**Background**
Schools and clubs teach programming and machine vision on small robots. Our customers want a kit for a four-wheel camera car that steers like a road car, so that lane keeping can be taught. Pupils build it, drive it indoors on desks and floors, and take it apart again. We are a small kit firm. We pack in-house and buy from the usual trade: plastics and rubber moulders, machinists, printing bureaus, foundries, sheet and laser shops, board assemblers and hardware dealers.

**Goals**
- Drive at 0.5 m/s or more on a level floor, and start on a 10° ramp.
- Turn round inside a 0.7 m circle, wall to wall.
- Aim the camera at least 80° to each side, 15° down and 80° up, with a view at least 100° wide.
- Run a 90-minute lesson on one charge. Cells are swapped without tools.
- Go together with screwdrivers, hexagon keys and small spanners, without glue, drilling or soldering.

**Constraints**
- 3,000 kits a year, at a works cost of at most 60 dollars without computer and cells.
- At most 320 mm long, 190 mm wide and 150 mm high in any position of wheels and camera.
- At most 800 g ready to drive.
- At least 12 mm of ground clearance under rigid parts.
- The customer adds a Raspberry Pi 4 B: board 85 × 56 mm, M2.5 holes 58 × 49 mm apart, 40-pin header with pins 8.5 mm high, USB sockets on one short edge.
- The customer adds protected 18650 cells, up to 18.4 × 68 mm, charged outside the car.
- Pupils will turn the camera and front wheels by hand. That must break nothing.
- One switch cuts all power. Cells put in backwards must do no harm.
- Dry rooms, 10 to 35 °C.

The designer's answer:

### What the ramp and the lesson ask for

At the 800 g limit, a 10° ramp takes 0.8 × 9.81 × sin 10° = 1.4 N. Rolling adds about 0.2 N. On wheels of 33.5 mm radius that is 1.6 × 0.0335 = 0.054 N m, or 0.027 N m for each of two driven wheels.

For energy, one 3.4 Ah cell holds 12.6 Wh. After 15 % converter loss it gives 7 W for 90 minutes, and the computer alone takes about 6 W. Two cells give 14 W, so there are two, in series at 7.4 V.

### Two driven wheels behind, two steered in front

The rear wheels sit on bought 1:48 gear motors, rated at 0.04 N m and 200 rpm. Metal-geared motors with encoders would drive more exactly, but nothing in the brief needs them and the cost aim rules them out.

Ground clearance sets the wheel. Below the axle come half a gearbox (11.1 mm), a 0.4 mm gap, a 2 mm plate and 4 mm of standoff stud, 17.5 mm in all. With 12 mm clear, the radius must be at least 29.5 mm. I take 33.5 mm, which leaves 16 mm and gives 0.70 m/s unloaded.

The motor cans point to the tail. Turned forward they would end 86.6 mm behind the steering pivots, inside the battery holder, which reaches 88.5 mm.

### Where the cells go

On the deck behind the driver boards, the 41 mm holder would stretch the deck to at least 212 mm behind the pivots. That is 38 mm past the rear tyres and takes weight off the steered wheels. On the deck under the computer, the cells would be walled in. They therefore hang across the car under the deck and open downwards, and two ribbons pull them out.

This also settles the lower structure. One long lower plate would cover the cells, so there are two short ones, each on four 25 mm brass standoffs.

### Sheet for the chassis, moulds for the wheels

The upper plate is 2 mm aluminium 5052-H32. Half the car's weight, 4 N, acting 30 mm ahead of the rear end of the 39 mm wide neck, gives 120 N mm over 26 mm³, about 5 MPa. A turret punch cuts the holes and also turns up four tabs that back the driver boards. A laser would leave those tabs as a separate forming job.

The rear plate, twin servo plate and camera plate need bends, so they are laser-cut aluminium, folded and painted. For everything flat and lightly loaded, the cost aim decides: black acrylic needs no surface finish, while aluminium would need tumbling and paint. That covers front plate, knuckles, link and hub discs.

The head base is flat too, but cars will fall off desks. In a 1 m drop an acrylic one would probably crack, at an estimated 200 MPa against 65 MPa, leaving edges that can cut a pupil. It is therefore 2 mm aluminium like the deck, which bends instead of splintering, laser-cut and painted. That adds 4.5 g.

At 6,000 of each rim and 12,000 tyres a year, moulds pay. The rims are ABS with drafted walls. The natural-rubber tyres are hollow and stretch over the rim flanges.

### Steering with one link

The 0.7 m circle needs about 30° of steering, measured over the outer front tyre and the forward-facing camera, which swing almost equally wide. I allow 45°, which brings the circle to about 0.55 m.

True road-car geometry needs angled arms and left and right knuckles. A parallelogram uses one knuckle for both sides. Its price is tyre scrub: at 30° the inner wheel should turn about 35° and the outer 26°. Whether lessons can do without that difference is a question to the buyer, still open; if not, the knuckles need angled arms.

The servo hangs in the deck with a 14 mm horn, and the knuckle arms are equally long. Each tyre's middle lies 9 mm outside its pivot. If 3.9 N on the front tyres drags at a friction of 0.8, that asks 3.9 × 0.8 × 0.009 = 0.028 N m, against 0.07 N m rated.

Each knuckle is an upright 3 mm plate whose tabs turn in holes of the upper and front plates. A 4 × 11 × 4 flanged bearing sits in it, and the 3 mm behind the flange matches the plate. The 12.5 mm from bearing to wheel web is filled by a washer, three round and three hexagonal acrylic discs. A turned hub would do the same for more money. The 0.5 mm washer keeps the discs off the outer ring, so the lock nut can be tight. What torque acrylic and ABS bear without creeping is to be worked out.

### A head of two stacked servos

The pan servo's body turns on its own shaft. Its horn is screwed under the head base, and a notch in the deck clears it. The tilt servo lies across the top of it, 0.9 mm clear. About 30 g of camera and plate at 40 mm needs 0.012 N m, well within 0.07 N m.

All three servos are one type with an overload clutch, because pupils will turn head and wheels by hand. The bought camera sees 120° and clips to its plate.

### Power and leads

At 5 V the computer takes about 1.2 A and three stalled servos 2.4 A, so the converter is a 5 A one. The motors are 5 ohm and would draw 1.5 A stalled at 7.4 V, so their driver limits each to 0.85 A. Together that is about 18 / 0.85 / 7.4 + 1.7 = 4.6 A from the cells, under the 5 A fuse, but 5.2 A once they sink to 6 V. A transistor blocks reversed cells, and one switch cuts all rails.

The hat stands on 9 mm standoffs, 0.5 mm above the computer's pins. Servo leads run in spiral wrap over the boards. The head's leads hang in a loop behind it, which pan takes up. The camera lead passes a spring reel to an upper USB socket.

### Building it and taking it apart

1. Computer standoffs, battery holder, ribbons, steering servo and link go on the upper plate.
2. The knuckles stand in the front plate and rise with it into deck and link. Four screws from above hold the unit.
3. Computer, hat and driver boards follow, then the rear plate with both motors.
4. The front hubs are stacked and tightened against a 2.5 mm key. The rear wheels push on.
5. The head goes on last, then camera, plugs, wraps and cells.

A hole in the front plate reaches the steering horn's screw, and the rear plate has windows for a spanner at the lower motor nuts.

### Check against the brief

- **Speed:** met, 0.70 m/s unloaded and a few per cent less on the floor.
- **Ramp:** met on torque, 0.027 against 0.04 N m. Grip is to be tested.
- **Turning circle:** 0.55 m by geometry. Scrub will widen it, so to be tested.
- **Camera:** met, ±90°, 20° down, 90° up, 120° view.
- **90 minutes:** to be tested. The mean draw must stay under 14 W.
- **Cell change without tools:** met, by ribbons and a holder open below.
- **Hand tools only:** met in layout, if motors and battery holder are bought with their leads soldered on, and the steering horn's outer hole is opened from 1.1 to 2 mm before packing. Spanner room at a motor nut and a servo nut is tight and wants a trial build.
- **Size:** met, about 283 mm long, 165 mm wide at full lock, 135 mm high with the camera straight up.
- **Mass:** met on an estimate of 695 g.
- **Ground clearance:** met, 16 mm. The soft ribbon tails hang lower.
- **Computer and cells:** met, with holes 58 × 49 mm apart, 0.5 mm over the pins, and 72.4 × 38.8 mm inside the holder for two cells.
- **Turning by hand:** clutches fitted, to be tested.
- **Switch and reversed cells:** provided in the circuit, to be tested on boards.
- **Dry rooms, 10 to 35 °C:** not shown for the fanless computer under the hat. A run at 35 °C must tell whether it needs a heat sink.
- **Cost at 3,000 a year:** not costed. Acrylic flats, disc hubs, one servo type and plain gear motors serve it. Quotes must confirm the 60 dollars.

Weak spots still open:
- The lens is the foremost point and has no bumper. It needs one; 37 mm of length is left.
- Tab clearances give about 3° of play at a front wheel. Closer-fitting tabs must reduce it.
- The front rim has a sharp inside corner, to be rounded before the mould is cut.
- Reel and wraps hang on their leads without clips, which must be added.
- With nearly flat cells and everything stalled, the current reaches the 5 A fuse. The hat must cut off earlier, or the motors' limit come down.
- The PWM board's servo headers are unkeyed, so a lead can go on backwards. Shrouded ones should replace them.
- The motor driver's pin numbers must be checked against its data sheet before boards are ordered.

The gravest: in a 1 m drop the acrylic knuckles and front plate may crack too, and leave sharp edges. Before release a drop test must show whether they stay whole. If not, they become aluminium too.

design.py (build123d, millimetres) builds the pieces and their assembly, and ends with product, the parts list, where each made piece names the folder of its shop programs. Its other words: bodies: what moves as one, the first standing still; joins: how the copies of a body hold; joints: a tree, each at 0 in the pose drawn; flexible: thin and springy; loops: pins that close a linkage; couples: gears, screws, belts and cables; rolls: how it runs on the floor; cables: drawn only; order: each copy with the way it comes from, and how far; show: about six seconds of the product at work; along: threaded on before the wire is fixed; yearly: how many are made in a year; spec: the ratings, loads, sizes and flows of such a product; drives: what moves each axis; tools: tool points with their payload. Part 1 of 3:

FILE: design.py
"""Four-wheel camera robot car. The nose points to -x, and x = 0 lies on the steering pivots."""
from math import acos, cos, degrees, pi, radians, sin, tan

from build123d import *


UP = (Align.CENTER, Align.CENTER, Align.MIN)
DOWN = (Align.CENTER, Align.CENTER, Align.MAX)
SIDES = (-1, 1)  # left, right

STEER, PAN, TILT = 28, 55, 14
STEER_LOCK, PAN_LOCK, TILT_DOWN, TILT_UP = 45, 90, -20, 90

# Sheet and clearance holes
T = 2
BEND_R = 2
HOLE_M1_5, HOLE_M2, HOLE_M2_5, HOLE_M3, HOLE_M4 = 1.8, 2.2, 2.7, 3.2, 4.2
CORNER_R = 1.5

# Wheels
TYRE_R, WHEEL_W = 33.5, 26
TYRE_WALL, TREAD_DEPTH, GROOVE_W, TREAD_BLOCKS = 2.4, 0.6, 0.7, 44
TREAD_GROOVES = (-7.3, -3.2, 0, 3.2, 7.3)
TYRE_CROWN, SHOULDER_R = 0.7, 3.6
TYRE_STRETCH = 0.55  # beads and lips are moulded 2 % under the rim's size
RIM_R, SEAT_R, BARREL_R, FLANGE_W = 26.5, 25, 23.3, 1.3
RIM_WALL, SPOKES = 1.7, 5
FRONT_SPOKE_TURN, REAR_SPOKE_TURN = 43, 12
HEX_AF, HEX_PLAY, SHIELD_D, STACK = 12, 0.2, 12, 3  # the 12 mm hexagon of model car wheels
HUB_WEB = 1.5
DISH_HUB, DISH_RIM = (6, 22), (22.6, 25)  # radius and height of the front rim's dished face
STAR_BACK, STAR_FACE, STAR_LEDGE_R = 18, 25, 21.5
BOSS_D, BOSS_OUT, RIB_R, CRUSH_RIB = 9, 5.5, 0.3, 0.06  # the boss keeps the tyre off the upper plate; four ribs alone grip the shaft, with about 40 N

# Chassis
AXLE_Z = TYRE_R
DECK_Z = AXLE_Z + 13.5  # underside of the upper plate
DECK_TOP = DECK_Z + T
POST_H = 25
FLOOR_TOP = DECK_Z - POST_H
FLOOR_Z = FLOOR_TOP - T
WHEELBASE, PIVOT_Y, PIVOT_HOLE = 141, 45, 5.2
NOSE_X, NECK_Y, ARM_R, ARM_ROOT_Y, NECK_END_X = -27.5, 19.5, 6.5, 29, 30
BODY_X, BODY_Y, WAIST_X, TAIL_Y, TAIL_X = 40.5, 44.5, 96.5, 38.5, 179.5
NOTCH_W, NOTCH_END_X = 7.4, -15.5
FRONT_POSTS = [(x, s * y) for x, y in ((0, 35), (35, 15)) for s in SIDES]
REAR_POSTS = [(x, s * y) for x, y in ((112, 20), (168, 8.5)) for s in SIDES]
HEAD_BOLTS = [(-22.7, s * 15) for s in SIDES]
CHIN_X, CHIN_Y, CHIN_SLOT = -39.5, 20.5, (-34.5, 32, 4)
TYRE_RELIEF, RELIEF_X, DRIVER_ACCESS = 1.5, (23, 29), 6  # room for the tyres at full lock, and a way to the spline screw
REAR_FLOOR_X, EAR_TOP = (103, 174), AXLE_Z + 12.5
EAR_LEG_X, EAR_END_X, EAR_DROP = (WHEELBASE + 5.5, WHEELBASE + 14.5), WHEELBASE + 26, 3
NUT_WAY, SPANNER_WINDOW, SPANNER_Y = 5, (13, 6), 14.8  # takes a spanner's head 13 wide and 3 thick

# Computer (Raspberry Pi 4 B) and hat, on the 58 x 49 holes of the HAT standard
PI_X, PI_Y, PI_W, PI_L, PI_T, PI_POST = 68, 7, 56, 85, 1.5, 8
HAT_L, BOARD_T, BOARD_R = 65, 1.6, 3
PIN_W, PIN_H, PIN_HOLE, PIN_TAIL = 0.64, 8.5, 1, 3  # pins of the 2.54 headers, as the computer has them
HAT_POST, HAT_SOCKET_H = 9, 5.7  # the hat stands 0.5 over the pins' tips
HAT_HOLES = [(a * 24.5, b * 29) for a in SIDES for b in SIDES]
PI_HOLES = [(PI_X + x, PI_Y + y) for x, y in HAT_HOLES]
PI_Z = DECK_TOP + PI_POST
HAT_Z = PI_Z + PI_T + HAT_POST
PI_EDGE = HAT_L / 2 - PI_L  # the edge with the USB sockets
PITCH, GPIO_X, POE_AT = 2.54, 24.5, (18.4, -29)
USB2_X, USB3_X, LAN_X, USB_FACE, USB_UPPER_Z, USB_LOWER_Z = -19, -1, 17.75, PI_EDGE - 2.2, 12.4, 3.9

# Driver boards: each is screwed down on four sleeves. Two tabs, turned up from the upper plate, end just under it and back it when a plug goes in.
SPACER_D, SPACER_H = 4, 6.35  # a slim sleeve on each screw takes its pull
PWM_X, PWM_SIZE, DRIVER_X, DRIVER_SIZE = 118, (31, 73), 156, (31, 41)
PWM_HOLES = [(a * (PWM_SIZE[0] / 2 - BOARD_R), b * (PWM_SIZE[1] / 2 - BOARD_R)) for a in SIDES for b in SIDES]
DRIVER_HOLES = [(a * (DRIVER_SIZE[0] / 2 - BOARD_R), b * (DRIVER_SIZE[1] / 2 - BOARD_R)) for a in SIDES for b in SIDES]
BOARD_BOLTS = [(PWM_X + x, y) for x, y in PWM_HOLES] + [(DRIVER_X + x, y) for x, y in DRIVER_HOLES]
TAB_W, TAB_L = 14.5, 7.1
TABS = [(x, s * y) for x, y in ((PWM_X, 34), (DRIVER_X, 18)) for s in SIDES]  # middle of each root
BOARD_Z = DECK_TOP + SPACER_H

# Sockets of the XH kind, 2.5 pitch: reference, then ways, x, y and turn on the board
XH_PITCH, XH_W, XH_H, XH_FLOOR, PLUG_H = 2.5, 5.8, 8, 2, 8.5
HAT_SOCKETS = {"J3": (5, 1.5, 27, 0), "J4": (2, 15.8, 28.3, 0), "J5": (4, 19.6, 18.4, 0), "J6": (4, 19.6, 7.6, 0), "J7": (4, 19.6, -3.2, 0)}
PWM_SOCKETS = {"J1": (2, 11.5, 0, -90), "J2": (4, 0, 32.5, 0), "J3": (4, 0, -32.5, 180)}
DRIVER_SOCKETS = {"J1": (5, -11.2, -5.2, 90), "J2": (2, -11.2, 9.2, 90), "J3": (2, 11.2, -6, -90), "J4": (2, 11.2, 6, -90)}
JACK_AT, JACK_SIZE, JACK_AXIS_Z = (-29.5, 19.5), (13.5, 9, 8.5), 4.5  # for the 5.5 x 2.1 power plug
JACK_LEGS, JACK_LEG, JACK_HOLE = [(12.8, 0), (6.8, 0), (9.8, -4.7)], (1, 0.4), 1.6  # pin, sleeve and break contact, as on the PJ-102AH
SWITCH_AT, SWITCH_SIZE, SWITCH_PITCH = (-14.5, 29), (12.7, 6.6, 6.4), 4.7
SWITCH_LEGS, SWITCH_LEG, SWITCH_HOLE = [(k * SWITCH_PITCH, 0) for k in (-1, 0, 1)], (0.76, 1.27), 1.85
CHANNELS = [(-10, 21.5 - 14.3 * (k // 4) + PITCH * (1.5 - k % 4)) for k in range(16)]
PLUGGED_CHANNELS = (0, 1, 2, 4, 5)
HEADER_H, HEADER_LEGS, SERVO_PLUG_H, PLUG_GRIP = 2.5, [(k * PITCH, 0) for k in (-1, 0, 1)], 14, 0.04

# Battery holder for two protected 18650 cells
HOLDER_W, HOLDER_L, HOLDER_H, HOLDER_WALL, HOLDER_FLOOR, HOLDER_END = 41, 76, 17.5, 1.1, 1.5, 1.8
CELL_D, CELL_L, CELL_X, CELL_DEPTH, CONTACT_T = 18.4, 68, 9.8, 11.1, 0.8
BATTERY_WIRE = 1.6  # 22 AWG, for both leads and the link between the cells
HOLDER_BOLTS, HOLDER_HOLE = [(PI_X + s * 10, 0) for s in SIDES], 3.8
RIBBON_X, RIBBON_Y, RIBBON_SLOT, RIBBON_W, RIBBON_T = (12.5, 20.5), 20, (12.4, 2), 12, 0.25
RIBBON_KNOT, RIBBON_FALL, RIBBON_TAIL, RIBBON_LEAN = (4, 4.5, 3.5), 23, 18, 42
RIBBON_SLOTS = [(PI_X + a * x, b * RIBBON_Y) for x in RIBBON_X for a in SIDES for b in SIDES]

# Gear motor of the TT kind: x from the output shaft toward the can, z along the shaft
GEARBOX_X, GEARBOX_H, GEARBOX_W, GEARBOX_WALL = (-11.2, 25.8), 22.2, 18.8, 1.2
NECK_X, CAN_X, CAP_X, CAN_D, CAN_FLATS = 37.5, (26.8, 47), 52, 20, 15
MOTOR_BOLTS = [(20.5, s * 8.75) for s in SIDES]
CASE_SCREWS, CASE_SCREW, CASE_SCREW_SINK = [(23.6, s * 6) for s in SIDES], (1.8, 12, 3.2, 1.2), 1.3
PEG_D, PEG_H, CRIMP_SLOT, CRIMP_PITCH, STRAP_W, STRAP_Z, TIE_X = 4, 1.8, (6.6, 1.6, 0.9), 3, 7, (8.6, 9.2), 41
SHAFT_D, SHAFT_FLATS, SHAFT_L, SHAFT_PLAY = 5.4, 3.7, 36.6, 0.05
MOTOR_Y = 24.5
EAR_Y = MOTOR_Y + GEARBOX_W / 2
REAR_WHEEL_Y = EAR_Y + 0.7 + BOSS_OUT  # inner face
MODULE, PINION, CROWN, STAGE_1, STAGE_2 = 0.5, 8, 24, (9, 36), (15, 30)  # 3 x 4 x 2 x 2 = 48
PIN_X = MODULE * sum(STAGE_1) / 2
RATIO_2 = STAGE_2[1] / STAGE_2[0]
RATIO_1 = STAGE_1[1] / STAGE_1[0]
RATIO_0 = CROWN / PINION

# Micro servo: z along the spline from the gear side of the ears, x toward the long end
SERVO_X, SERVO_W, SERVO_BACK, SERVO_FRONT = (-5.9, 16.5), 12.2, 17.5, 5.3
SERVO_MID = sum(SERVO_X) / 2
SERVO_EARS, SERVO_EAR_T, SERVO_HOLES = 32.4, 2.5, [SERVO_MID + s * 14.1 for s in SIDES]
SERVO_WINDOW = (22.7, 12.6)
TOWER_Z, SPLINE_Z, SPLINE_D, SPLINE_TEETH, LEAD_Z = 9.8, 13.8, 4.8, 20, -14.5
HORN_T, HORN_FLOOR, HORN_HUB_D, HORN_HUB_H, HORN_PITCH, HORN_PILOT = 1.5, 1.3, 7, 4.5, 2.2, 1.1
HORN_BACK = SPLINE_Z + HORN_FLOOR
HORN_R, CROSS_R = 14, 11.2

# Steering: horn and knuckle arms are equally long, so the link stays square to the car
PLAY = 0.2
LINK_TOP = DECK_TOP - HORN_BACK - PLAY
LINK_W, LINK_END_R, LINK_HOLE, LINK_BOSS_R = 5, 4.6, 4.3, 4
BUSH_BORE, BUSH_D, BUSH_L, BUSH_HOLE = 2, 3, 2.5, 3.1  # the link swings on a bush that screw and lock nut clamp to the horn
KNUCKLE_T, KNUCKLE_X, KNUCKLE_ARM_H = 3, (-8.3, 11.7), 6
KNUCKLE_TAB, ARM_TAB, TAB_LEAD = 3.9, 2.8, 1  # across its corners each tab is 0.2 to 0.3 under its hole, paint included
BEARING_D, BEARING_BORE, BEARING_W, BEARING_FLANGE = 11, 4, 4, (12.5, 1)  # F694ZZ
BEARING_GRIP, SEAT_CHAMFER = 0.03, 0.3
WASHER_D, WASHER_BORE, WASHER_T = 8, 4.3, 0.5  # ISO 7092: keeps the shields off the outer ring
BEARING_Z = -KNUCKLE_T / 2 - BEARING_FLANGE[1]  # its inner face, from the pivot
FRONT_WHEEL_IN = 4  # from the pivot inward to the wheel's inner face
SOCKET_Z = FRONT_WHEEL_IN + BEARING_Z + BEARING_W + WASHER_T + STACK * T
WEB_Z = SOCKET_Z + STACK * T

# Head: x back, y to the right
PAN_X = -38.5
BASE_X, BASE_SLOT = (-59.5, -17.5), (-57, -29.5, -7.5)
HORN_CLEAR = HORN_HUB_D + 0.4
PAN_EAR_Z = DECK_TOP - HORN_T + HORN_BACK
TILT_Z = PAN_EAR_Z + 24.5
TWIN_X, TWIN_WAIST_X, TWIN_LEFT, UPRIGHT_Y, UPRIGHT_RISE = (-22.2, 12.4), -18.5, -12, 10.5, 10
FLANGE_Y = UPRIGHT_Y + HORN_BACK - HORN_T  # outer face
MOUNT_X, MOUNT_LEFT, MOUNT_HALF, MOUNT_BACK = -30, -18.5, 16, 13
MOUNT_NOTCH, MOUNT_WAIST, LEAD_SLOT = (-13, 14), 11.5, (4.5, 5)
CAMERA_Y, CAMERA_W, CAMERA_H, CAMERA_D, CAMERA_BACK, CAMERA_WALL = 3, 40, 30.6, 10.5, 2, 1.2
RING_D, LENS_D, RING_H = 25, 10.4, 6.5
REEL_R, REEL_W, REEL_NOSE = 14.3, 11, (22, 7.5)
REEL_AT, REEL_YAW, REEL_ROLL = (1, -23.5, 82), 10, -10
THIN_WRAP = [(-1.5, 10, 73), (0.5, 10, 80), (7, 10, 86), (17, 10, 90.3), (36.5, 10, 95.5), (61, 10, 96.5)]
THICK_WRAP = [(66, 10, 95.5), (78, 10, 95), (91, 10, 93), (109, 10, 88), (124, 10, 81), (139, 10, 72.5)]


def turned(point, angle):
    a = radians(angle)
    return (point[0] * cos(a) - point[1] * sin(a), point[0] * sin(a) + point[1] * cos(a))


def both_sides(half):
    """A closed outline, anticlockwise, from its right half."""
    return [(x, -y) for x, y in half] + half[::-1]


def corners_at(sketch, points):
    return [v for v in sketch.vertices() if any(abs(v.X - x) + abs(v.Y - y) < 0.01 for x, y in points)]


def flatted(d, flats):
    with BuildSketch() as section:
        Circle(d / 2)
        Rectangle(d, flats, mode=Mode.INTERSECT)
    return section.sketch


# ---------------------------------------------------------------- plates

def front_half(nose_x, neck_y):
    flare = ARM_R + ARM_ROOT_Y - neck_y
    return [(nose_x, neck_y), (-flare, neck_y), (-ARM_R, ARM_ROOT_Y), (-ARM_R, PIVOT_Y), (ARM_R, PIVOT_Y), (ARM_R, ARM_ROOT_Y), (flare, neck_y)]


DECK_HALF = front_half(NOSE_X, NECK_Y) + [
    (NECK_END_X, NECK_Y), (BODY_X, NECK_Y + BODY_X - NECK_END_X), (BODY_X, BODY_Y), (WAIST_X, BODY_Y),
    (WAIST_X + BODY_Y - TAIL_Y, TAIL_Y), (TAIL_X, TAIL_Y)]
DECK_CORNERS = [(x, s * y) for x, y in ((NOSE_X, NECK_Y), (BODY_X, BODY_Y), (TAIL_X, TAIL_Y)) for s in SIDES]
PIVOTS = [(0, s * PIVOT_Y) for s in SIDES]
DECK_HOLES = {
    HOLE_M2: [(x, 0) for x in SERVO_HOLES],
    HOLE_M2_5: PI_HOLES + BOARD_BOLTS,
    HOLE_M3: FRONT_POSTS + REAR_POSTS + HEAD_BOLTS,
    HOLDER_HOLE: HOLDER_BOLTS,
    PIVOT_HOLE: PIVOTS}


def make_upper_plate():
    with BuildPart() as plate:
        with BuildSketch() as plan:
            Polygon(*both_sides(DECK_HALF), align=None)
            fillet(corners_at(plan, DECK_CORNERS), CORNER_R)
            with Locations(*PIVOTS):
                Circle(ARM_R)
            with Locations((NOSE_X, 0)):  # room for the pan horn
                SlotOverall(2 * (NOTCH_END_X - NOSE_X), NOTCH_W, mode=Mode.SUBTRACT)
            with Locations((SERVO_MID, 0)):
                Rectangle(*SERVO_WINDOW, mode=Mode.SUBTRACT)
            with Locations(*RIBBON_SLOTS):
                SlotOverall(*RIBBON_SLOT, rotation=90, mode=Mode.SUBTRACT)
            for d, places in DECK_HOLES.items():
                with Locations(*places):
                    Circle(d / 2, mode=Mode.SUBTRACT)
        extrude(amount=T)
        for x, y in TABS:  # lanced tabs under the driver boards; their root radius is left off
            with BuildSketch(Plane((x - TAB_W / 2, y, 0), (0, -y, 0), (1, 0, 0))):
                Rectangle(TAB_L, 2 * T, align=(Align.MIN, Align.CENTER))
            extrude(amount=TAB_W, mode=Mode.SUBTRACT)
            with Locations((x, y, 0)):
                Box(TAB_W, T, T / 2 + TAB_L, align=UP)
    return plate.part


def make_front_plate():
    (near, far), waist = RELIEF_X, CHIN_Y - TYRE_RELIEF
    half = [(CHIN_X, CHIN_Y), (-far, CHIN_Y), *front_half(-near, waist), (near, waist), (far, CHIN_Y), (BODY_X, CHIN_Y)]
    with BuildPart() as plate:
        with BuildSketch() as plan:
            Polygon(*both_sides(half), align=None)
            fillet(corners_at(plan, [(x, s * CHIN_Y) for x in (CHIN_X, BODY_X) for s in SIDES]), CORNER_R)
            with Locations(*PIVOTS):
                Circle(ARM_R)
                Circle(PIVOT_HOLE / 2, mode=Mode.SUBTRACT)
            with Locations((CHIN_SLOT[0], 0)):
                RectangleRounded(CHIN_SLOT[2], CHIN_SLOT[1], CORNER_R, mode=Mode.SUBTRACT)
            with Locations(*FRONT_POSTS):
                Circle(HOLE_M3 / 2, mode=Mode.SUBTRACT)
            Circle(DRIVER_ACCESS / 2, mode=Mode.SUBTRACT)
        extrude(amount=T)
    return plate.part


def bend_section(plane):
    """A quarter ring about the plane's origin, in its first quadrant."""
    with BuildSketch(plane) as section:
        Circle(BEND_R + T)
        Circle(BEND_R, mode=Mode.SUBTRACT)
        Rectangle(BEND_R + T, BEND_R + T, align=Align.MIN, mode=Mode.INTERSECT)
    return section.sketch


EAR_ROOT_Y, EAR_RELIEF = EAR_Y - BEND_R, (T, T / 2)  # where the bend begins; width and depth of the relief beside it
MOTOR_BOLT_X = WHEELBASE + MOTOR_BOLTS[0][0]


def rear_floor_plan():
    (front, back), (leg_front, leg_back) = REAR_FLOOR_X, EAR_LEG_X
    wing, edge = leg_front - EAR_RELIEF[0], EAR_ROOT_Y - EAR_RELIEF[1]
    half = [(front, EAR_Y + T), (wing, EAR_Y + T), (wing, edge), (leg_front, edge), (leg_front, EAR_ROOT_Y), (leg_back, EAR_ROOT_Y), (leg_back, edge), (back, edge)]
    with BuildSketch() as plan:
        Polygon(*both_sides(half), align=None)
        fillet(corners_at(plan, both_sides([*half[:2], half[-1]])), CORNER_R)
        fillet(corners_at(plan, both_sides([(x, edge) for x in (wing, leg_front, leg_back)])), 0.8)
        with Locations((MOTOR_BOLT_X, 0)):  # room for the lower motor nuts and their spanner
            Rectangle(NUT_WAY, 2 * SPANNER_Y, mode=Mode.SUBTRACT)
            with GridLocations(0, 2 * SPANNER_Y, 1, 2):
                RectangleRounded(*SPANNER_WINDOW, CORNER_R, mode=Mode.SUBTRACT)
        fillet([v for v in plan.vertices() if abs(abs(v.X - MOTOR_BOLT_X) - NUT_WAY / 2) < 0.01], 0.8)
        with Locations(*REAR_POSTS):
            Circle(HOLE_M3 / 2, mode=Mode.SUBTRACT)
    return plan.sketch


def ear_plan():
    """Its y runs up from the end of the bend. Only the leg is bent: behind it the ear hangs lower, flat under both screw heads."""
    leg_front, leg_back = EAR_LEG_X
    axis, top = (z - FLOOR_TOP - BEND_R for z in (AXLE_Z, EAR_TOP))
    relief = [(leg_back, EAR_RELIEF[1]), (leg_back + EAR_RELIEF[0], EAR_RELIEF[1])]
    corners = [(leg_back + EAR_RELIEF[0], -EAR_DROP), (EAR_END_X, -EAR_DROP), (EAR_END_X, top), (leg_front, top)]
    with BuildSketch() as plan:
        Polygon((leg_front, 0), (leg_back, 0), *relief, *corners, align=None)
        fillet(corners_at(plan, corners), CORNER_R)
        fillet(corners_at(plan, relief), 0.8)
        with Locations((WHEELBASE, axis)):
            with Locations(*MOTOR_BOLTS):
                Circle(HOLE_M3 / 2, mode=Mode.SUBTRACT)
            with Locations((PIN_X, 0)):  # takes the gearbox's peg
                Circle(HOLE_M4 / 2, mode=Mode.SUBTRACT)
    return plan.sketch


def make_rear_plate():
    # Two ears, bent up, carry the gear motors
    leg_w, leg_x = EAR_LEG_X[1] - EAR_LEG_X[0], sum(EAR_LEG_X) / 2
    with BuildPart() as plate:
        extrude(rear_floor_plan(), amount=T)
        for s in SIDES:
            extrude(bend_section(Plane((leg_x, s * EAR_ROOT_Y, T + BEND_R), (0, s, 0), (-s, 0, 0))), amount=leg_w / 2, both=True)
            extrude(Plane((0, s * (EAR_Y + T / 2), T + BEND_R), (1, 0, 0), (0, -1, 0)) * ear_plan(), amount=T / 2, both=True)
    return plate.part


def pivot_tab(width, length):
    """Full width over that length, with a lead-in beyond each end."""
    with BuildSketch() as tab:
        Rectangle(width, length + 2 * TAB_LEAD)
        chamfer(tab.vertices(), 0.8 * TAB_LEAD)
    return tab.sketch


def make_knuckle():
    # Upright, with a tab for each plate and one on the arm for the link
    top, bottom = DECK_Z - AXLE_Z - PLAY, FLOOR_TOP - AXLE_Z + PLAY / 2
    arm_top = LINK_TOP - T - AXLE_Z
    with BuildPart() as knuckle:
        with BuildSketch() as plan:
            with Locations((sum(KNUCKLE_X) / 2, (top + bottom) / 2)):
                RectangleRounded(KNUCKLE_X[1] - KNUCKLE_X[0], top - bottom, CORNER_R)
            with Locations((0, (top + bottom) / 2)):
                add(pivot_tab(KNUCKLE_TAB, POST_H + 2 * T))
            with Locations((-HORN_R - ARM_TAB, arm_top)):
                RectangleRounded(HORN_R + ARM_TAB, KNUCKLE_ARM_H, 1, align=(Align.MIN, Align.MAX))
            with Locations((-HORN_R, arm_top)):
                add(pivot_tab(ARM_TAB, 3 * T))
            Circle((BEARING_D - BEARING_GRIP) / 2, mode=Mode.SUBTRACT)
        extrude(amount=KNUCKLE_T)
        chamfer([e for e in knuckle.edges().filter_by(GeomType.CIRCLE) if e.radius > BEARING_D / 3], SEAT_CHAMFER)
    return knuckle.part


def make_bearing_shield():
    with BuildPart() as shield:
        Cylinder(SHIELD_D / 2, T, align=UP)
        Hole(HOLE_M4 / 2)
    return shield.part


def make_hex_plate():
    with BuildPart() as plate:
        with BuildSketch() as plan:
            RegularPolygon((HEX_AF - HEX_PLAY) / 2, 6, major_radius=False)
            fillet(plan.vertices(), 0.5)
            Circle(HOLE_M4 / 2, mode=Mode.SUBTRACT)
        extrude(amount=T)
    return plate.part


def make_steering_link():
    with BuildPart() as link:
        with BuildSketch() as plan:
            Rectangle(LINK_W, 2 * PIVOT_Y)
            with Locations(*PIVOTS):
                Circle(LINK_END_R)
            Circle(LINK_BOSS_R)
            fillet([v for v in plan.vertices() if abs(abs(v.X) - LINK_W / 2) < 0.01], 3)
            with Locations(*PIVOTS):
                Circle(LINK_HOLE / 2, mode=Mode.SUBTRACT)
            Circle(BUSH_HOLE / 2, mode=Mode.SUBTRACT)
        extrude(amount=T)
    return link.part


def make_head_base():
    x0, x1, tip_y = BASE_SLOT
    edge_y = -NECK_Y + 1.5 * T
    with BuildPart() as base:
        with BuildSketch():
            with Locations((sum(BASE_X) / 2, 0)):
                RectangleRounded(BASE_X[1] - BASE_X[0], 2 * NECK_Y, CORNER_R)
            with Locations((x0, edge_y - T / 2)):  # U-shaped slot along the left edge
                RectangleRounded(x1 - x0, T, 0.8, align=Align.MIN, mode=Mode.SUBTRACT)
            with Locations((x0, edge_y - T / 2), (x1 - 3, edge_y - T / 2)):
                RectangleRounded(3, tip_y - edge_y + T / 2, 0.8, align=Align.MIN, mode=Mode.SUBTRACT)
            with Locations(*HEAD_BOLTS):
                Circle(HOLE_M3 / 2, mode=Mode.SUBTRACT)
            with Locations((PAN_X, 0)):
                Circle(HORN_CLEAR / 2, mode=Mode.SUBTRACT)
                with GridLocations(2 * CROSS_R, 0, 2, 1):
                    Circle(HOLE_M1_5 / 2, mode=Mode.SUBTRACT)
        extrude(amount=T)
    return base.part


def servo_seat(y):
    with BuildSketch() as seat:
        with Locations((-SERVO_MID, y)):
            RectangleRounded(*SERVO_WINDOW, 0.5)
        with Locations(*[(-x, y) for x in SERVO_HOLES]):
            Circle(HOLE_M2 / 2)
    return seat.sketch


def twin_floor_plan():
    front, back = TWIN_X
    edge = UPRIGHT_Y - BEND_R
    with BuildSketch() as plan:
        Polygon((front, TWIN_LEFT), (back, TWIN_LEFT), (back, edge), (TWIN_WAIST_X, edge), (front, edge - 2.5), align=None)
        fillet(corners_at(plan, [(front, TWIN_LEFT), (back, TWIN_LEFT)]), 6)
        add(servo_seat(0), mode=Mode.SUBTRACT)
    return plan.sketch


def twin_upright_plan():
    """Its y runs up from the end of the bend."""
    front, back = TWIN_X
    axis = TILT_Z - PAN_EAR_Z - BEND_R
    top = axis + UPRIGHT_RISE
    with BuildSketch() as plan:
        Polygon((TWIN_WAIST_X, 0), (back, 0), (back, top), (front, top), (front, axis - 6), (TWIN_WAIST_X, axis - 12), align=None)
        fillet(corners_at(plan, [(front, top), (back, top)]), 3)
        add(servo_seat(axis), mode=Mode.SUBTRACT)
    return plan.sketch


def make_twin_servo_plate():
    with BuildPart() as plate:
        extrude(twin_floor_plan(), amount=T)
        extrude(bend_section(Plane((TWIN_X[1], UPRIGHT_Y - BEND_R, T + BEND_R), (0, 1, 0), (-1, 0, 0))), amount=TWIN_X[1] - TWIN_WAIST_X)
        extrude(Plane((0, UPRIGHT_Y + T, T + BEND_R), (1, 0, 0), (0, -1, 0)) * twin_upright_plan(), amount=T)
    return plate.part


MOUNT_BEND_Y = FLANGE_Y - T - BEND_R
MOUNT_BEND_X = MOUNT_X + T + BEND_R


def mount_face_plan():
    """Its x is the head's y. Notches clear the camera's clip and lead above, and the pan servo below."""
    with BuildSketch() as plan:
        with Locations((MOUNT_LEFT, 0)):
            Rectangle(MOUNT_BEND_Y - MOUNT_LEFT, 2 * MOUNT_HALF, align=(Align.MIN, Align.CENTER))
        fillet(plan.vertices().group_by(Axis.X)[0], 2)
        with Locations(*[(MOUNT_NOTCH[0], s * MOUNT_HALF) for s in SIDES]):
            RectangleRounded(MOUNT_NOTCH[1] - MOUNT_NOTCH[0], 2 * (MOUNT_HALF - MOUNT_WAIST), 1, align=(Align.MIN, Align.CENTER), mode=Mode.SUBTRACT)
        with Locations((MOUNT_NOTCH[0] + LEAD_SLOT[0] / 2, MOUNT_HALF)):
            SlotCenterToCenter(2 * (MOUNT_HALF - LEAD_SLOT[1]), LEAD_SLOT[0], rotation=90, mode=Mode.SUBTRACT)
    return plan.sketch


def mount_flange_plan():
    with BuildSketch() as plan:
        with Locations((MOUNT_BEND_X, 0)):
            Rectangle(MOUNT_BACK - MOUNT_BEND_X, 2 * MOUNT_HALF, align=(Align.MIN, Align.CENTER))
        fillet(plan.vertices().group_by(Axis.X)[-1], CORNER_R)
        Circle(HORN_CLEAR / 2, mode=Mode.SUBTRACT)
        with GridLocations(0, 2 * CROSS_R, 1, 2):
            Circle(HOLE_M1_5 / 2, mode=Mode.SUBTRACT)
    return plan.sketch


def make_camera_plate():
    with BuildPart() as plate:
        extrude(Plane.YZ.offset(MOUNT_X) * mount_face_plan(), amount=T)
        extrude(bend_section(Plane((MOUNT_BEND_X, MOUNT_BEND_Y, 0), (0, 1, 0), (0, 0, 1))), amount=MOUNT_HALF, both=True)
        extrude(Plane.XZ.offset(-FLANGE_Y) * mount_flange_plan(), amount=T)
    return plate.part


# ---------------------------------------------------------------- wheels: z along the axle, outward from the inner face

def tyre_section(inset):
    """The tyre's cross-section, solid, that far inside its tread."""
    bead, half = SEAT_R - TYRE_STRETCH, WHEEL_W / 2 - inset
    with BuildSketch(Plane.XZ) as section:
        with BuildLine():
            crown = ThreePointArc((TYRE_R - TYRE_CROWN - inset, WHEEL_W / 2 - half), (TYRE_R - inset, WHEEL_W / 2), (TYRE_R - TYRE_CROWN - inset, WHEEL_W / 2 + half))
            Polyline(crown @ 1, (bead - 1, WHEEL_W / 2 + half), (bead - 1, WHEEL_W / 2 - half), crown @ 0)
        make_face()
        fillet(section.vertices().group_by(Axis.X)[-1], SHOULDER_R - inset)
    return section.sketch


def rim_outside():
    """The seat between the two flanges, from the inner face outward; the flanks lean, for the mould's slides."""
    return [(RIM_R, 0), (RIM_R, FLANGE_W - 0.2), (SEAT_R, FLANGE_W), (SEAT_R, WHEEL_W - FLANGE_W), (RIM_R, WHEEL_W - FLANGE_W + 0.2), (RIM_R, WHEEL_W)]


def tyre_hollow():
    with BuildPart() as hollow:
        revolve(tyre_section(TYRE_WALL + TREAD_DEPTH / 2), Axis.Z)
    return hollow.part


def make_tyre():
    seat = [(r - TYRE_STRETCH, z) for r, z in rim_outside()]
    with BuildPart() as grooves:
        with BuildSketch(Plane.XZ):
            with Locations((TYRE_R, WHEEL_W / 2)):
                Rectangle(2 * SHOULDER_R, WHEEL_W + 2)
        extrude(amount=GROOVE_W / 2, both=True)
    with BuildPart() as tyre:
        revolve(tyre_section(0), Axis.Z)
        with BuildSketch(Plane.XZ):
            with Locations(*[(TYRE_R, WHEEL_W / 2 + z) for z in TREAD_GROOVES]):
                Rectangle(SHOULDER_R, GROOVE_W)
        revolve(axis=Axis.Z, mode=Mode.SUBTRACT)
        with PolarLocations(0, TREAD_BLOCKS):
            add(grooves.part, mode=Mode.SUBTRACT)
        revolve(tyre_section(TREAD_DEPTH), Axis.Z)  # the carcass, which floors the grooves
        with BuildSketch(Plane.XZ):
            Polygon((0, 0), *seat, (0, WHEEL_W), align=None)
        revolve(axis=Axis.Z, mode=Mode.SUBTRACT)
        add(tyre_hollow(), mode=Mode.SUBTRACT)
    return tyre.part


def dish_height(r):
    return DISH_HUB[1] + (r - DISH_HUB[0]) * (DISH_RIM[1] - DISH_HUB[1]) / (DISH_RIM[0] - DISH_HUB[0])


BARREL_MOUTH = BARREL_R + 0.4
NUT_WELL_R = 5.4
SOCKET_R = 8.4
FRONT_BACK = [(SOCKET_R, SOCKET_Z), (SOCKET_R - 0.2, dish_height(SOCKET_R) - RIM_WALL), (BARREL_R, dish_height(BARREL_R) - RIM_WALL), (BARREL_MOUTH, 0)]
BLADE = [(6.3, -2.4), (RIM_R - 0.8, -1), (RIM_R - 0.8, 1.3), (6.3, 3.2)]  # the raised half of a split spoke
SPLIT = [(7, 4.3), (18.5, 4), (7, 8.6)]
BRANCH = [(6.3, 11.2), (27, 5.9)]  # outer edge of the low half


def make_front_rim():
    next_edge = turned((27, -1.2), 360 / SPOKES)
    with BuildPart() as blade:
        with BuildSketch(Plane.XY.offset(DISH_HUB[1] - 1)):
            Polygon(*BLADE, align=None)
        extrude(amount=7, taper=1)
        with BuildSketch(Plane.XZ):
            with BuildLine():
                crest = ThreePointArc((RIM_R, WHEEL_W + 0.9), (15, dish_height(15) + 1.9), (0, dish_height(0) + 0.6))
                Polyline(crest @ 1, (0, dish_height(0) - 0.8), (RIM_R, WHEEL_W - 0.8), crest @ 0)
            make_face()
        extrude(amount=5, both=True, mode=Mode.INTERSECT)
        with Locations((8.6, 0.4, dish_height(8) + 0.8)):  # mock wheel nut
            Cone(1.2, 1.4, 2, align=UP, mode=Mode.SUBTRACT)
    with BuildSketch(Plane.XY.offset(DISH_HUB[1] - RIM_WALL)) as openings:
        Polygon(*BRANCH, (22, 20), next_edge, align=None)
        Circle(DISH_RIM[0] - 0.2, mode=Mode.INTERSECT)
        Polygon(*SPLIT, align=None)
        fillet(openings.vertices(), 0.6)
    with BuildPart() as rim:
        with BuildSketch(Plane.XZ) as section:
            Polygon((HOLE_M4 / 2, SOCKET_Z), *FRONT_BACK, *rim_outside(), (SEAT_R - 0.9, WHEEL_W), (SEAT_R - 1.2, DISH_RIM[1]), DISH_RIM, DISH_HUB,
                    (NUT_WELL_R, DISH_HUB[1] - 0.4), (NUT_WELL_R - 0.2, WEB_Z + HUB_WEB), (HOLE_M4 / 2, WEB_Z + HUB_WEB), align=None)
            fillet(corners_at(section, [(RIM_R, WHEEL_W)]), 0.6)
        revolve(axis=Axis.Z)
        with BuildSketch(Plane.XY.offset(SOCKET_Z)):
            RegularPolygon((HEX_AF + HEX_PLAY / 2) / 2, 6, major_radius=False)
        extrude(amount=WEB_Z - SOCKET_Z, taper=0.6, mode=Mode.SUBTRACT)
        chamfer([e for e in rim.edges().filter_by(GeomType.LINE) if abs(e.center().Z - SOCKET_Z) < 0.01], 0.4)
        with PolarLocations(0, SPOKES):
            add(extrude(openings.sketch, amount=6, mode=Mode.PRIVATE), mode=Mode.SUBTRACT)
        with PolarLocations(0, SPOKES):
            add(blade.part)
    return rim.part


STAR_TIP, STAR_VALLEY_R = (BARREL_R + 0.6, 2.6), 10.9
STAR_POCKET = [(10.6, -3.9), (22.6, -1.1), (22.6, 1.1), (10.6, 3.9)]
CUP_R, CAP_R, CAP_TOP, CUP_PIP = 8.7, 4.6, 23.5, (5.2, 225)
REAR_BACK = [(BARREL_R, STAR_BACK), (BARREL_MOUTH, 0)]


def spoke_pockets():
    # The spokes are hollow from behind
    with BuildPart() as pockets:
        with BuildSketch(Plane.XY.offset(STAR_BACK)):
            with PolarLocations(0, SPOKES, REAR_SPOKE_TURN):
                Polygon(*STAR_POCKET, align=None)
        extrude(amount=STAR_FACE - STAR_BACK - RIM_WALL, taper=2)
    return pockets.part


def make_rear_rim():
    socket_top = SHAFT_L / 2 + MOTOR_Y - REAR_WHEEL_Y + 0.3
    with BuildSketch(Plane.XY.offset(STAR_BACK)) as star:
        Polygon(*[turned(p, REAR_SPOKE_TURN + 360 * k / SPOKES) for k in range(SPOKES) for p in ((STAR_TIP[0], -STAR_TIP[1]), STAR_TIP, turned((STAR_VALLEY_R, 0), 180 / SPOKES))], align=None)
        fillet([v for v in star.vertices() if Vector(v).length < BARREL_R], 3.5)
    with BuildPart() as rim:
        with BuildSketch(Plane.XZ) as section:
            Polygon((STAR_LEDGE_R, STAR_BACK), *REAR_BACK, *rim_outside(), (SEAT_R - 0.4, WHEEL_W), (SEAT_R - 0.6, WHEEL_W - 0.6),
                    (BARREL_R + 0.1, WHEEL_W - 0.6), (BARREL_R - 0.1, STAR_BACK + RIM_WALL), (STAR_LEDGE_R + 0.1, STAR_BACK + RIM_WALL), align=None)
            fillet(corners_at(section, [(RIM_R, WHEEL_W)]), 0.6)
        revolve(axis=Axis.Z)
        extrude(star.sketch, amount=STAR_FACE - STAR_BACK, taper=2)
        add(spoke_pockets(), mode=Mode.SUBTRACT)
        with BuildSketch(Plane.XZ) as cup:
            Polygon((0, CAP_TOP), (CAP_R, CAP_TOP), (CAP_R + 0.2, STAR_BACK + RIM_WALL), (CUP_R - 0.3, STAR_BACK + RIM_WALL), (CUP_R, STAR_FACE), (0, STAR_FACE), align=None)
            fillet(corners_at(cup, [(CAP_R, CAP_TOP)]), 0.6)
        revolve(axis=Axis.Z, mode=Mode.SUBTRACT)
        with Locations((*turned((CUP_PIP[0], 0), CUP_PIP[1]), STAR_BACK + RIM_WALL)):  # pip beside the cap
            Cone(0.8, 0.7, 2.6, align=UP)
        with Locations((0, 0, STAR_FACE)):
            with PolarLocations(15.3, SPOKES, REAR_SPOKE_TURN):
                Cone(0.5, 0.7, 0.5, align=DOWN, mode=Mode.SUBTRACT)
        with Locations((0, 0, -BOSS_OUT)):  # boss for the gear motor's 5.4 shaft with flats 3.7 apart
            Cone(BOSS_D / 2 - 0.3, BOSS_D / 2, STAR_BACK + BOSS_OUT, align=UP)
        extrude(Plane.XY.offset(-BOSS_OUT) * flatted(SHAFT_D + SHAFT_PLAY, SHAFT_FLATS + SHAFT_PLAY), amount=socket_top + BOSS_OUT, mode=Mode.SUBTRACT)
        chamfer(rim.faces().sort_by(Axis.Z)[0].inner_wires()[0].edges(), 0.4)
        with Locations((0, 0, socket_top)):
            with GridLocations(2, SHAFT_FLATS + 2 * (RIB_R - CRUSH_RIB), 2, 2):  # tapered ribs that crush on the shaft's flats
                Cone(RIB_R - 0.1, RIB_R, socket_top + BOSS_OUT - 1, align=DOWN)
            Cone(1.75, 1.5, CAP_TOP - RIM_WALL - socket_top, align=UP, mode=Mode.SUBTRACT)
    return rim.part


# ---------------------------------------------------------------- circuit boards, bare

def board(size, holes, legs=()):
    """legs: for each piece that is soldered through the board, its place, its legs and their hole."""
    with BuildPart() as part:
        with BuildSketch():
            RectangleRounded(*size, BOARD_R)
            with Locations(*holes):
                Circle(HOLE_M2_5 / 2, mode=Mode.SUBTRACT)
            for place, points, d in legs:
                with Locations(place), Locations(*points):
                    Circle(d / 2, mode=Mode.SUBTRACT)
        extrude(amount=BOARD_T)
    return part.part


def make_hat_board():
    return board((PI_W, HAT_L), HAT_HOLES, [(JACK_AT, JACK_LEGS, JACK_HOLE), (SWITCH_AT, SWITCH_LEGS, SWITCH_HOLE)])


def make_pwm_board():
    return board(PWM_SIZE, PWM_HOLES, [(CHANNELS[k], HEADER_LEGS, PIN_HOLE) for k in PLUGGED_CHANNELS])


def make_driver_board():
    return board(DRIVER_SIZE, DRIVER_HOLES)


# ---------------------------------------------------------------- bought: fasteners and bearings

def cross_recess(size, top):
    with BuildSketch(Plane.XY.offset(top)) as cross:
        Rectangle(size, size / 4)
        Rectangle(size / 4, size)
    return cross.sketch


def make_pan_screw(d, length, head_d, head_h, point=0.0):
    """ISO 7045, or with a point a tapping screw."""
    tip = (d / 10, point) if point else (0.38 * d, 0.12 * d)
    with BuildPart() as screw:
        with BuildSketch(Plane.XZ):
            with BuildLine():
                side = Polyline((0.3 * head_d, head_h), (0, head_h), (0, -length), (tip[0], -length), (d / 2, tip[1] - length), (d / 2, 0), (head_d / 2, 0), (head_d / 2, 0.42 * head_h))
                RadiusArc(side @ 1, side @ 0, -0.3 * head_d)
            make_face()
        revolve(axis=Axis.Z)
        extrude(cross_recess(0.52 * head_d, head_h), amount=-0.5 * head_h, mode=Mode.SUBTRACT)
    return screw.part


def make_axle_screw():
    # ISO 7380: at full lock a 2.5 key reaches it past the standoff, and holds it against the lock nut
    with BuildPart() as screw:
        with BuildSketch(Plane.XZ):
            with BuildLine():
                side = Polyline((1.55, 2.2), (0, 2.2), (0, -25), (1.6, -25), (2, -24.6), (2, 0), (3.8, 0), (3.8, 0.33))
                RadiusArc(side @ 1, side @ 0, -4.6)
            make_face()
        revolve(axis=Axis.Z)
        with BuildSketch(Plane.XY.offset(2.2)):
            RegularPolygon(1.25, 6, major_radius=False)
        extrude(amount=-1.4, mode=Mode.SUBTRACT)
    return screw.part


def make_holder_screw():
    with BuildPart() as screw:
        with BuildSketch(Plane.XZ):
            Polygon((0, 0), (0, -8), (1.2, -8), (1.5, -7.7), (1.5, -1.86), (3.36, 0), align=None)
        revolve(axis=Axis.Z)
        with BuildSketch():
            RegularPolygon(1, 6, major_radius=False)
        extrude(amount=-1.1, mode=Mode.SUBTRACT)
    return screw.part


def make_nut(d, flats, height, collar=0.0):
    with BuildPart() as nut:
        with BuildSketch():
            RegularPolygon(flats / 2, 6, major_radius=False)
        extrude(amount=height)
        with BuildSketch(Plane.XZ):
            Polygon((0, 0), (flats / 2, 0), (0.6 * flats, 0.08 * flats), (0.6 * flats, height - 0.08 * flats), (flats / 2, height), (0, height), align=None)
        revolve(axis=Axis.Z, mode=Mode.INTERSECT)
        if collar:
            with Locations((0, 0, height)):
                Cone(flats / 2 - 0.2, flats / 2 - 0.7, collar, align=UP)
        Hole(d / 2)
    return nut.part


STUD_L, POST_BORE = 6, {3: 8, 2.5: 6}


def make_standoff(d, flats, height):
    with BuildPart() as post:
        with BuildSketch():
            RegularPolygon(flats / 2, 6, major_radius=False, rotation=30)
        extrude(amount=height)
        Cylinder(d / 2, STUD_L, align=DOWN)
        chamfer(post.edges().sort_by(Axis.Z)[0], 0.3)
        with Locations((0, 0, height)):
            Cylinder(d / 2, POST_BORE[d], align=DOWN, mode=Mode.SUBTRACT)
    return post.part


def make_bearing_outer_ring():
    with BuildPart() as ring:
        Cylinder(BEARING_D / 2, BEARING_W, align=UP)
        Cylinder(BEARING_FLANGE[0] / 2, BEARING_FLANGE[1], align=UP)
        Hole(4.3)
        with Locations((0, 0, 0.2)):  # balls and shields
            Cylinder(4.3, BEARING_W - 0.4, align=UP)
        Hole(3.05)
    return ring.part


def make_bearing_inner_ring():
    with BuildPart() as ring:
        Cylinder(3, BEARING_W, align=UP)
        Hole(BEARING_BORE / 2)
    return ring.part


def make_sleeve(bore, d, length):
    """A washer, spacer or bush."""
    with BuildPart() as sleeve:
        Cylinder(d / 2, length, align=UP)
        Hole(bore / 2)
    return sleeve.part


# ---------------------------------------------------------------- bought: gear motor

def gear_outline(teeth, turn=0.0):
    """Involute teeth of 20 degrees with 0.15 of backlash; a tooth lies on +x."""
    pitch_r = MODULE * teeth / 2
    base_r, root_r, tip_r = pitch_r * cos(radians(20)), pitch_r - 1.25 * MODULE, pitch_r + 0.85 * MODULE
    involute = lambda r: tan(acos(min(base_r / r, 1))) - acos(min(base_r / r, 1))
    half = lambda r: degrees((pi * MODULE / 2 - 0.15) / (2 * pitch_r) + involute(pitch_r) - involute(r))
    flank = [(r, half(r)) for r in (root_r, pitch_r, tip_r)]
    tooth = [(r, -a) for r, a in flank] + flank[::-1]
    with BuildSketch() as gear:
        Polygon(*[turned((r, 0), a + turn + 360 * k / teeth) for k in range(teeth) for r, a in tooth], align=None)
    return gear.sketch


def make_gearbox_half(side):
    """side 1 faces the wheel and has the locating peg."""
    (x0, x1), half_w, wall = GEARBOX_X, GEARBOX_W / 2, GEARBOX_WALL
    with BuildPart() as case:
        with BuildSketch() as plan:
            with Locations((x0, 0)):
                Rectangle(x1 - x0, GEARBOX_H, align=(Align.MIN, Align.CENTER))
            fillet(plan.vertices().group_by(Axis.X)[0], 5)
        extrude(amount=side * half_w)
        fillet([e for e in case.faces().sort_by(Axis.Z)[-(side > 0)].edges() if e.center().X < x1 - 1], 1.6)
        with BuildSketch() as room:
            with Locations((x0 + wall, 0)):
                Rectangle(x1 - x0 - 2 * wall, GEARBOX_H - 2 * wall, align=(Align.MIN, Align.CENTER))
            fillet(room.vertices().group_by(Axis.X)[0], 4)
            with Locations(*MOTOR_BOLTS, *CASE_SCREWS):
                Circle(2.6, mode=Mode.SUBTRACT)
        extrude(amount=side * (half_w - wall), mode=Mode.SUBTRACT)
        with BuildSketch(Plane.YZ.offset(x1)):  # the neck that holds the can
            Circle(GEARBOX_H / 2 - 0.1)
            with Locations((0, side * 4.3)):
                Rectangle(GEARBOX_H, 8.6, mode=Mode.INTERSECT)
        extrude(amount=NECK_X - x1)
        extrude(Plane.YZ.offset(CAN_X[0]) * flatted(CAN_D, CAN_FLATS), amount=NECK_X, mode=Mode.SUBTRACT)
        with Locations(Plane.YZ.offset(x1)):
            Cylinder(3.1, 4, mode=Mode.SUBTRACT)
        with Locations((x0 - 2.4, 0, side * 0.65)):
            Box(5.2, 5, 1.3)
        with Locations((33, 0, side * 9)):  # hook for the strap
            Box(2, 4, 0.8)
        if side > 0:
            with Locations((PIN_X, 0, half_w)):
                Cylinder(PEG_D / 2, PEG_H, align=UP)
        else:
            with Locations((0, 0, wall - half_w)):  # seats under the idler and the crown gear
                Cylinder(3.7, 6.8, align=UP)
                with Locations((PIN_X, 0)):
                    Cylinder(2.2, 4, align=UP)
        Hole(SHAFT_D / 2 + 0.05)
        with Locations((PIN_X, 0)):
            Cylinder(1, GEARBOX_W - wall, mode=Mode.SUBTRACT)
        with Locations(*MOTOR_BOLTS, (x0 - 2.6, 0)):
            Hole(HOLE_M3 / 2 - 0.05)
        with Locations(*[(x, y, half_w) for x, y in CASE_SCREWS]):
            CounterBoreHole(CASE_SCREW[0] / 2, CASE_SCREW[2] / 2 + 0.15, CASE_SCREW_SINK, depth=CASE_SCREW[1] + 2)
    return case.part


def make_gear_pin():
    with BuildPart() as pin:
        Cylinder(1, GEARBOX_W - GEARBOX_WALL)
    return pin.part

def make_output_shaft():
    with BuildPart() as shaft:
        Cylinder(SHAFT_D / 2, SHAFT_L)
        with Locations(*[(0, a * SHAFT_FLATS, b * SHAFT_L / 2) for a in SIDES for b in SIDES]):
            Box(SHAFT_D, SHAFT_FLATS, SHAFT_L - GEARBOX_W - 1.2, mode=Mode.SUBTRACT)
        with BuildSketch(Plane.XY.offset(-1.4)):  # journal of the idler
            Circle(SHAFT_D)
            Circle(2.3, mode=Mode.SUBTRACT)
        extrude(amount=6.4, mode=Mode.SUBTRACT)
        extrude(Plane.XY.offset(5) * gear_outline(STAGE_2[1]), amount=2.6)
        with Locations((0, 0, 7.6)):
            Cylinder(3.5, 0.5, align=UP)
    return shaft.part


def make_second_gear():
    with BuildPart() as gear:
        extrude(Plane.XY.offset(2.9) * gear_outline(STAGE_2[1], 180 / STAGE_2[1]), amount=1.7)
        extrude(Plane.XY.offset(4.6) * gear_outline(STAGE_2[0]), amount=3.5)
        Hole(1.05)
    return gear.part


def make_idler_gear():
    with BuildPart() as gear:
        extrude(Plane.XY.offset(-1.3) * gear_outline(STAGE_1[1]), amount=2)
        extrude(Plane.XY.offset(0.7) * gear_outline(STAGE_2[0]), amount=3.8)
        Hole(2.35)
    return gear.part


def make_crown_gear():
    crown_r, pinion_r = MODULE * CROWN / 2, MODULE * PINION / 2
    with BuildPart() as tooth:
        with BuildSketch(Plane.YZ.offset(crown_r - 0.2)):
            with Locations((0, -pinion_r - 1.25 * MODULE)):
                Trapezoid(0.8, 0.95, 72, align=(Align.CENTER, Align.MIN))
        extrude(amount=1.1)
    with BuildPart() as gear:
        with Locations((0, 0, -pinion_r - 1.25 * MODULE)):
            Cylinder(crown_r + 1, 1.5, align=DOWN)
        with PolarLocations(0, CROWN, 180 / CROWN):
            add(tooth.part)
        extrude(Plane.XY.offset(-3) * gear_outline(STAGE_1[0]), amount=4)
        Cylinder(1.6, 2.8, align=UP)
        Hole(1.05)
    return gear.part


def crimp_slots():
    """Each side of the can has a tongue between two slots, which is bent into the cap."""
    with BuildPart() as slots:
        with Locations(*[(CAN_X[1] + 0.8, a * CAN_D / 2, b * CRIMP_PITCH / 2) for a in SIDES for b in SIDES]):
            Box(*CRIMP_SLOT)
    return slots.part


def make_motor_can():
    # Size 130; the two magnets are one with the can
    with BuildPart() as can:
        extrude(Plane.YZ.offset(CAN_X[0]) * flatted(CAN_D, CAN_FLATS), amount=CAN_X[1] - CAN_X[0])
        with Locations(Plane.YZ.offset(CAN_X[0])):
            Cylinder(3.1, 1.6, align=DOWN)
            with Locations((0, 0, 0.6)):
                Cylinder(6.7, CAN_D, align=UP, mode=Mode.SUBTRACT)
            Hole(1.03)
        add(crimp_slots(), mode=Mode.SUBTRACT)
        with Locations((CAN_X[1], 0, -CAN_FLATS / 2)):  # notch beside the brushes
            Box(3, CAN_D, 1.6, mode=Mode.SUBTRACT)
    return can.part


def make_motor_cap():
    with BuildPart() as cap:
        extrude(Plane.YZ.offset(CAN_X[1]) * flatted(CAN_D, CAN_FLATS), amount=CAP_X - CAN_X[1])
        fillet(cap.faces().sort_by(Axis.X)[-1].edges(), 1)
        with Locations(Plane.YZ.offset(CAN_X[1])):
            Cylinder(5, CAP_X - CAN_X[1] + 1.6, align=UP)
            Cylinder(6, 3.8, align=UP, mode=Mode.SUBTRACT)
            Hole(1.03)
        with Locations(*[(CAN_X[1] + 2, s * 5, -CAN_FLATS / 2) for s in SIDES]):  # solder lugs
            Box(2, 0.6, 2, align=DOWN)
        add(crimp_slots(), mode=Mode.SUBTRACT)
    return cap.part


def make_motor_rotor():
    start = PIN_X + MODULE * CROWN / 2 - 1.2
    with BuildPart() as rotor:
        with Locations(Plane.YZ.offset(start)):
            Cylinder(1, CAP_X + 2.4 - start, align=UP)
        extrude(Plane.YZ.offset(start) * gear_outline(PINION), amount=4.5)
        with BuildSketch(Plane.YZ.offset(CAN_X[0] + 4)):  # three poles
            Circle(6.3)
            with PolarLocations(4.9, 3):
                Rectangle(4, 1.6, mode=Mode.SUBTRACT)
        extrude(amount=10)
        with Locations(Plane.YZ.offset(CAN_X[0] + 0.7)):  # spacer, winding and commutator
            Cylinder(2, CAN_X[1] + 3 - CAN_X[0], align=UP)
            with Locations((0, 0, 1.3)):
                Cylinder(4.5, 14, align=UP)
    return rotor.part


def make_motor_strap():
    with BuildPart() as strap:
        with BuildSketch(Plane.XZ) as side:
            with Locations((30.5, 0)):
                Rectangle(CAP_X + 2.2 - 30.5, 2 * STRAP_Z[1], align=(Align.MIN, Align.CENTER))
            fillet(side.vertices().group_by(Axis.X)[-1], 3)
            offset(amount=STRAP_Z[0] - STRAP_Z[1], mode=Mode.SUBTRACT)
            with Locations((30.5, 0)):
                Rectangle(2, 2 * STRAP_Z[0], mode=Mode.SUBTRACT)
        extrude(amount=STRAP_W / 2, both=True)
        with Locations((33, 0)):
            Box(2, 4, GEARBOX_H, mode=Mode.SUBTRACT)
        with Locations(Plane.YZ.offset(CAP_X)):
            Cylinder(1.5, 6, mode=Mode.SUBTRACT)
    return strap.part


def make_motor_tie():
    # Binds both leads to the strap, so that no pull reaches their lugs
    with BuildPart() as tie:
        with BuildSketch(Plane.YZ.offset(TIE_X)):
            with Locations((0, -STRAP_Z[0] - 1.1)):
                RectangleRounded(STRAP_W + 1.6, 3.8, 1.2)
                Rectangle(STRAP_W, 2.2, mode=Mode.SUBTRACT)
        extrude(amount=0.9, both=True)
        with Locations((TIE_X, 0, -STRAP_Z[0] - 2.6)):
            Box(3.2, 3.2, 2.4, align=DOWN)
    return tie.part


# ---------------------------------------------------------------- bought: servo and horns

def spline_outline():
    with BuildSketch() as spline:
        Polygon(*[turned((SPLINE_D / 2 - 0.25 * (k % 2), 0), 180 * k / SPLINE_TEETH) for k in range(2 * SPLINE_TEETH)], align=None)
    return spline.sketch


def make_servo_case():
    length = SERVO_X[1] - SERVO_X[0]
    with BuildPart() as case:
        with BuildSketch(Plane.XY.offset(-SERVO_BACK)):
            with Locations((SERVO_MID, 0)):
                RectangleRounded(length, SERVO_W, 1)
        extrude(amount=SERVO_BACK + SERVO_FRONT)
        fillet(case.edges().filter_by(Plane.XY), 0.5)
        with Locations((SERVO_X[1], 0, SERVO_FRONT)):  # bevel on the long end
            Box(1.8, SERVO_W, 1.8, rotation=(0, 45, 0), mode=Mode.SUBTRACT)
        for z in (-SERVO_BACK + 4, 1):  # seams of the three-part case
            with BuildSketch(Plane.XY.offset(z)):
                with Locations((SERVO_MID, 0)):
                    Rectangle(length + 1, SERVO_W + 1)
                    RectangleRounded(length - 0.4, SERVO_W - 0.4, 0.8, mode=Mode.SUBTRACT)
            extrude(amount=0.2, mode=Mode.SUBTRACT)
        with BuildSketch() as ears:
            with Locations((SERVO_MID, 0)):
                Rectangle(SERVO_EARS, SERVO_W - 0.2)
                chamfer(ears.vertices(), 1)
                with GridLocations(SERVO_EARS, 0, 2, 1):
                    Rectangle(4.4, 1, mode=Mode.SUBTRACT)
            with Locations(*[(x, 0) for x in SERVO_HOLES]):
                Circle(HOLE_M2 / 2, mode=Mode.SUBTRACT)
        extrude(amount=-SERVO_EAR_T)
        with BuildSketch(Plane.XY.offset(SERVO_FRONT - 0.5)):
            Circle(5.8)
            with Locations((4, 0)):
                SlotOverall(9.6, 5.4)
        extrude(amount=TOWER_Z - SERVO_FRONT + 0.5)
        fillet(case.faces().sort_by(Axis.Z)[-1].edges(), 0.4)
        with Locations((0, 0, TOWER_Z)):  # bearing of the output gear
            Cylinder(SPLINE_D / 2 + 0.05, 1.2, align=DOWN, mode=Mode.SUBTRACT)
        with Locations((0, 0, TOWER_Z - 1.2)):
            Cylinder(4.9, 2.6, align=DOWN, mode=Mode.SUBTRACT)
        with Locations((SERVO_MID, 0, 1.2 - SERVO_BACK)):  # the case's four screws, each in a notched corner
            with GridLocations(length - 3, SERVO_W - 3, 2, 2):
                Box(3.2, 3.2, 2, align=DOWN, mode=Mode.SUBTRACT)
                Cylinder(1.1, 0.8, align=DOWN)
                with Locations((0, 0, -0.8)):
                    for size in ((1.4, 0.35), (0.35, 1.4)):
                        Box(*size, 0.8, mode=Mode.SUBTRACT)
    return case.part


def make_servo_output():
    with BuildPart() as output:
        with Locations((0, 0, TOWER_Z - 1.25)):
            Cylinder(4.8, 2.5, align=DOWN)
            Cylinder(SPLINE_D / 2, 1.5, align=UP)
        extrude(Plane.XY.offset(TOWER_Z) * spline_outline(), amount=SPLINE_Z - TOWER_Z)
        with Locations((0, 0, SPLINE_Z)):
            Cylinder(0.75, 5.5, align=DOWN, mode=Mode.SUBTRACT)
    return output.part


def horn(arms):
    """Its back lies on z = 0. arms: the angle of each, its outermost hole and the number of holes."""
    with BuildPart() as part:
        with BuildSketch():
            for angle, reach, holes in arms:
                Polygon(*[turned(p, angle) for p in ((0, -3), (reach, -1.9), (reach, 1.9), (0, 3))], align=None)
                with Locations(turned((reach, 0), angle)):
                    Circle(1.9)
                with Locations(*[turned((reach - k * HORN_PITCH, 0), angle) for k in range(holes)]):
                    Circle(HORN_PILOT / 2, mode=Mode.SUBTRACT)
        extrude(amount=-HORN_T)
        Cylinder(HORN_HUB_D / 2, HORN_HUB_H, align=DOWN)
        extrude(Plane.XY.offset(-HORN_FLOOR) * spline_outline(), amount=-HORN_HUB_H, mode=Mode.SUBTRACT)
        Hole(HOLE_M2 / 2)
    return part.part


def make_cross_horn():
    return horn([(a, CROSS_R + HORN_PITCH, 5) for a in (0, 180)] + [(a, CROSS_R - 2 * HORN_PITCH, 2) for a in (90, 270)])


def make_single_horn():
    with BuildPart() as part:
        add(horn([(180, HORN_R, 5)]))
        with Locations((-HORN_R, 0)):  # the outer hole takes the link's M2 screw
            Hole(BUSH_BORE / 2)
    return part.part


# ---------------------------------------------------------------- bought: camera, in the tilt frame

CAMERA_SEAM = MOUNT_X - CAMERA_BACK
CAMERA_FACE = MOUNT_X - CAMERA_D
LENS_PLANE = Plane((CAMERA_FACE, CAMERA_Y, 0), (0, -1, 0), (-1, 0, 0))


def make_camera_front():
    with BuildPart() as shell:
        with Locations((CAMERA_SEAM, CAMERA_Y, 0)):
            Box(CAMERA_D - CAMERA_BACK, CAMERA_W, CAMERA_H, align=(Align.MAX, Align.CENTER, Align.CENTER))
        fillet(shell.edges().filter_by(Axis.Z).group_by(Axis.X)[0], 4.5)
        fillet([e for e in shell.edges().filter_by(Plane.XY) if e.center().X < CAMERA_SEAM - 0.1], 1.3)
        offset(amount=-CAMERA_WALL, openings=shell.faces().sort_by(Axis.X)[-1])
        chamfer(shell.faces().sort_by(Axis.X)[-1].outer_wire().edges(), 0.2)
        with Locations(LENS_PLANE):
            Cone(RING_D / 2 + 1.2, RING_D / 2 + 0.7, 0.5, align=UP)
            Cylinder(7, 2 * CAMERA_WALL + 1, mode=Mode.SUBTRACT)
    return shell.part


def make_camera_back():
    with BuildPart() as shell:
        with BuildSketch(Plane.YZ.offset(CAMERA_SEAM)):
            with Locations((CAMERA_Y, 0)):
                RectangleRounded(CAMERA_W, CAMERA_H, 1.3)
        extrude(amount=CAMERA_BACK)
        chamfer(shell.edges().filter_by(Plane.YZ), 0.2)
        with Locations((MOUNT_X, MOUNT_NOTCH[0] + LEAD_SLOT[0] / 2, LEAD_SLOT[1])):  # strain relief
            Cone(2, 1.6, 7, rotation=(0, 90, 0), align=UP)
    return shell.part


def make_camera_board():
    # Sensor under the lens holder, USB controller beside it
    with BuildPart() as module:
        with Locations((CAMERA_SEAM, CAMERA_Y, 0)):
            Box(1, CAMERA_W - 6, CAMERA_H - 5, align=(Align.MAX, Align.CENTER, Align.CENTER))
            Box(4.5, 14, 14, align=(Align.MAX, Align.CENTER, Align.CENTER))
            with Locations((0, 11.5, 0)):
                Box(2, 6, 6, align=(Align.MAX, Align.CENTER, Align.CENTER))
    return module.part
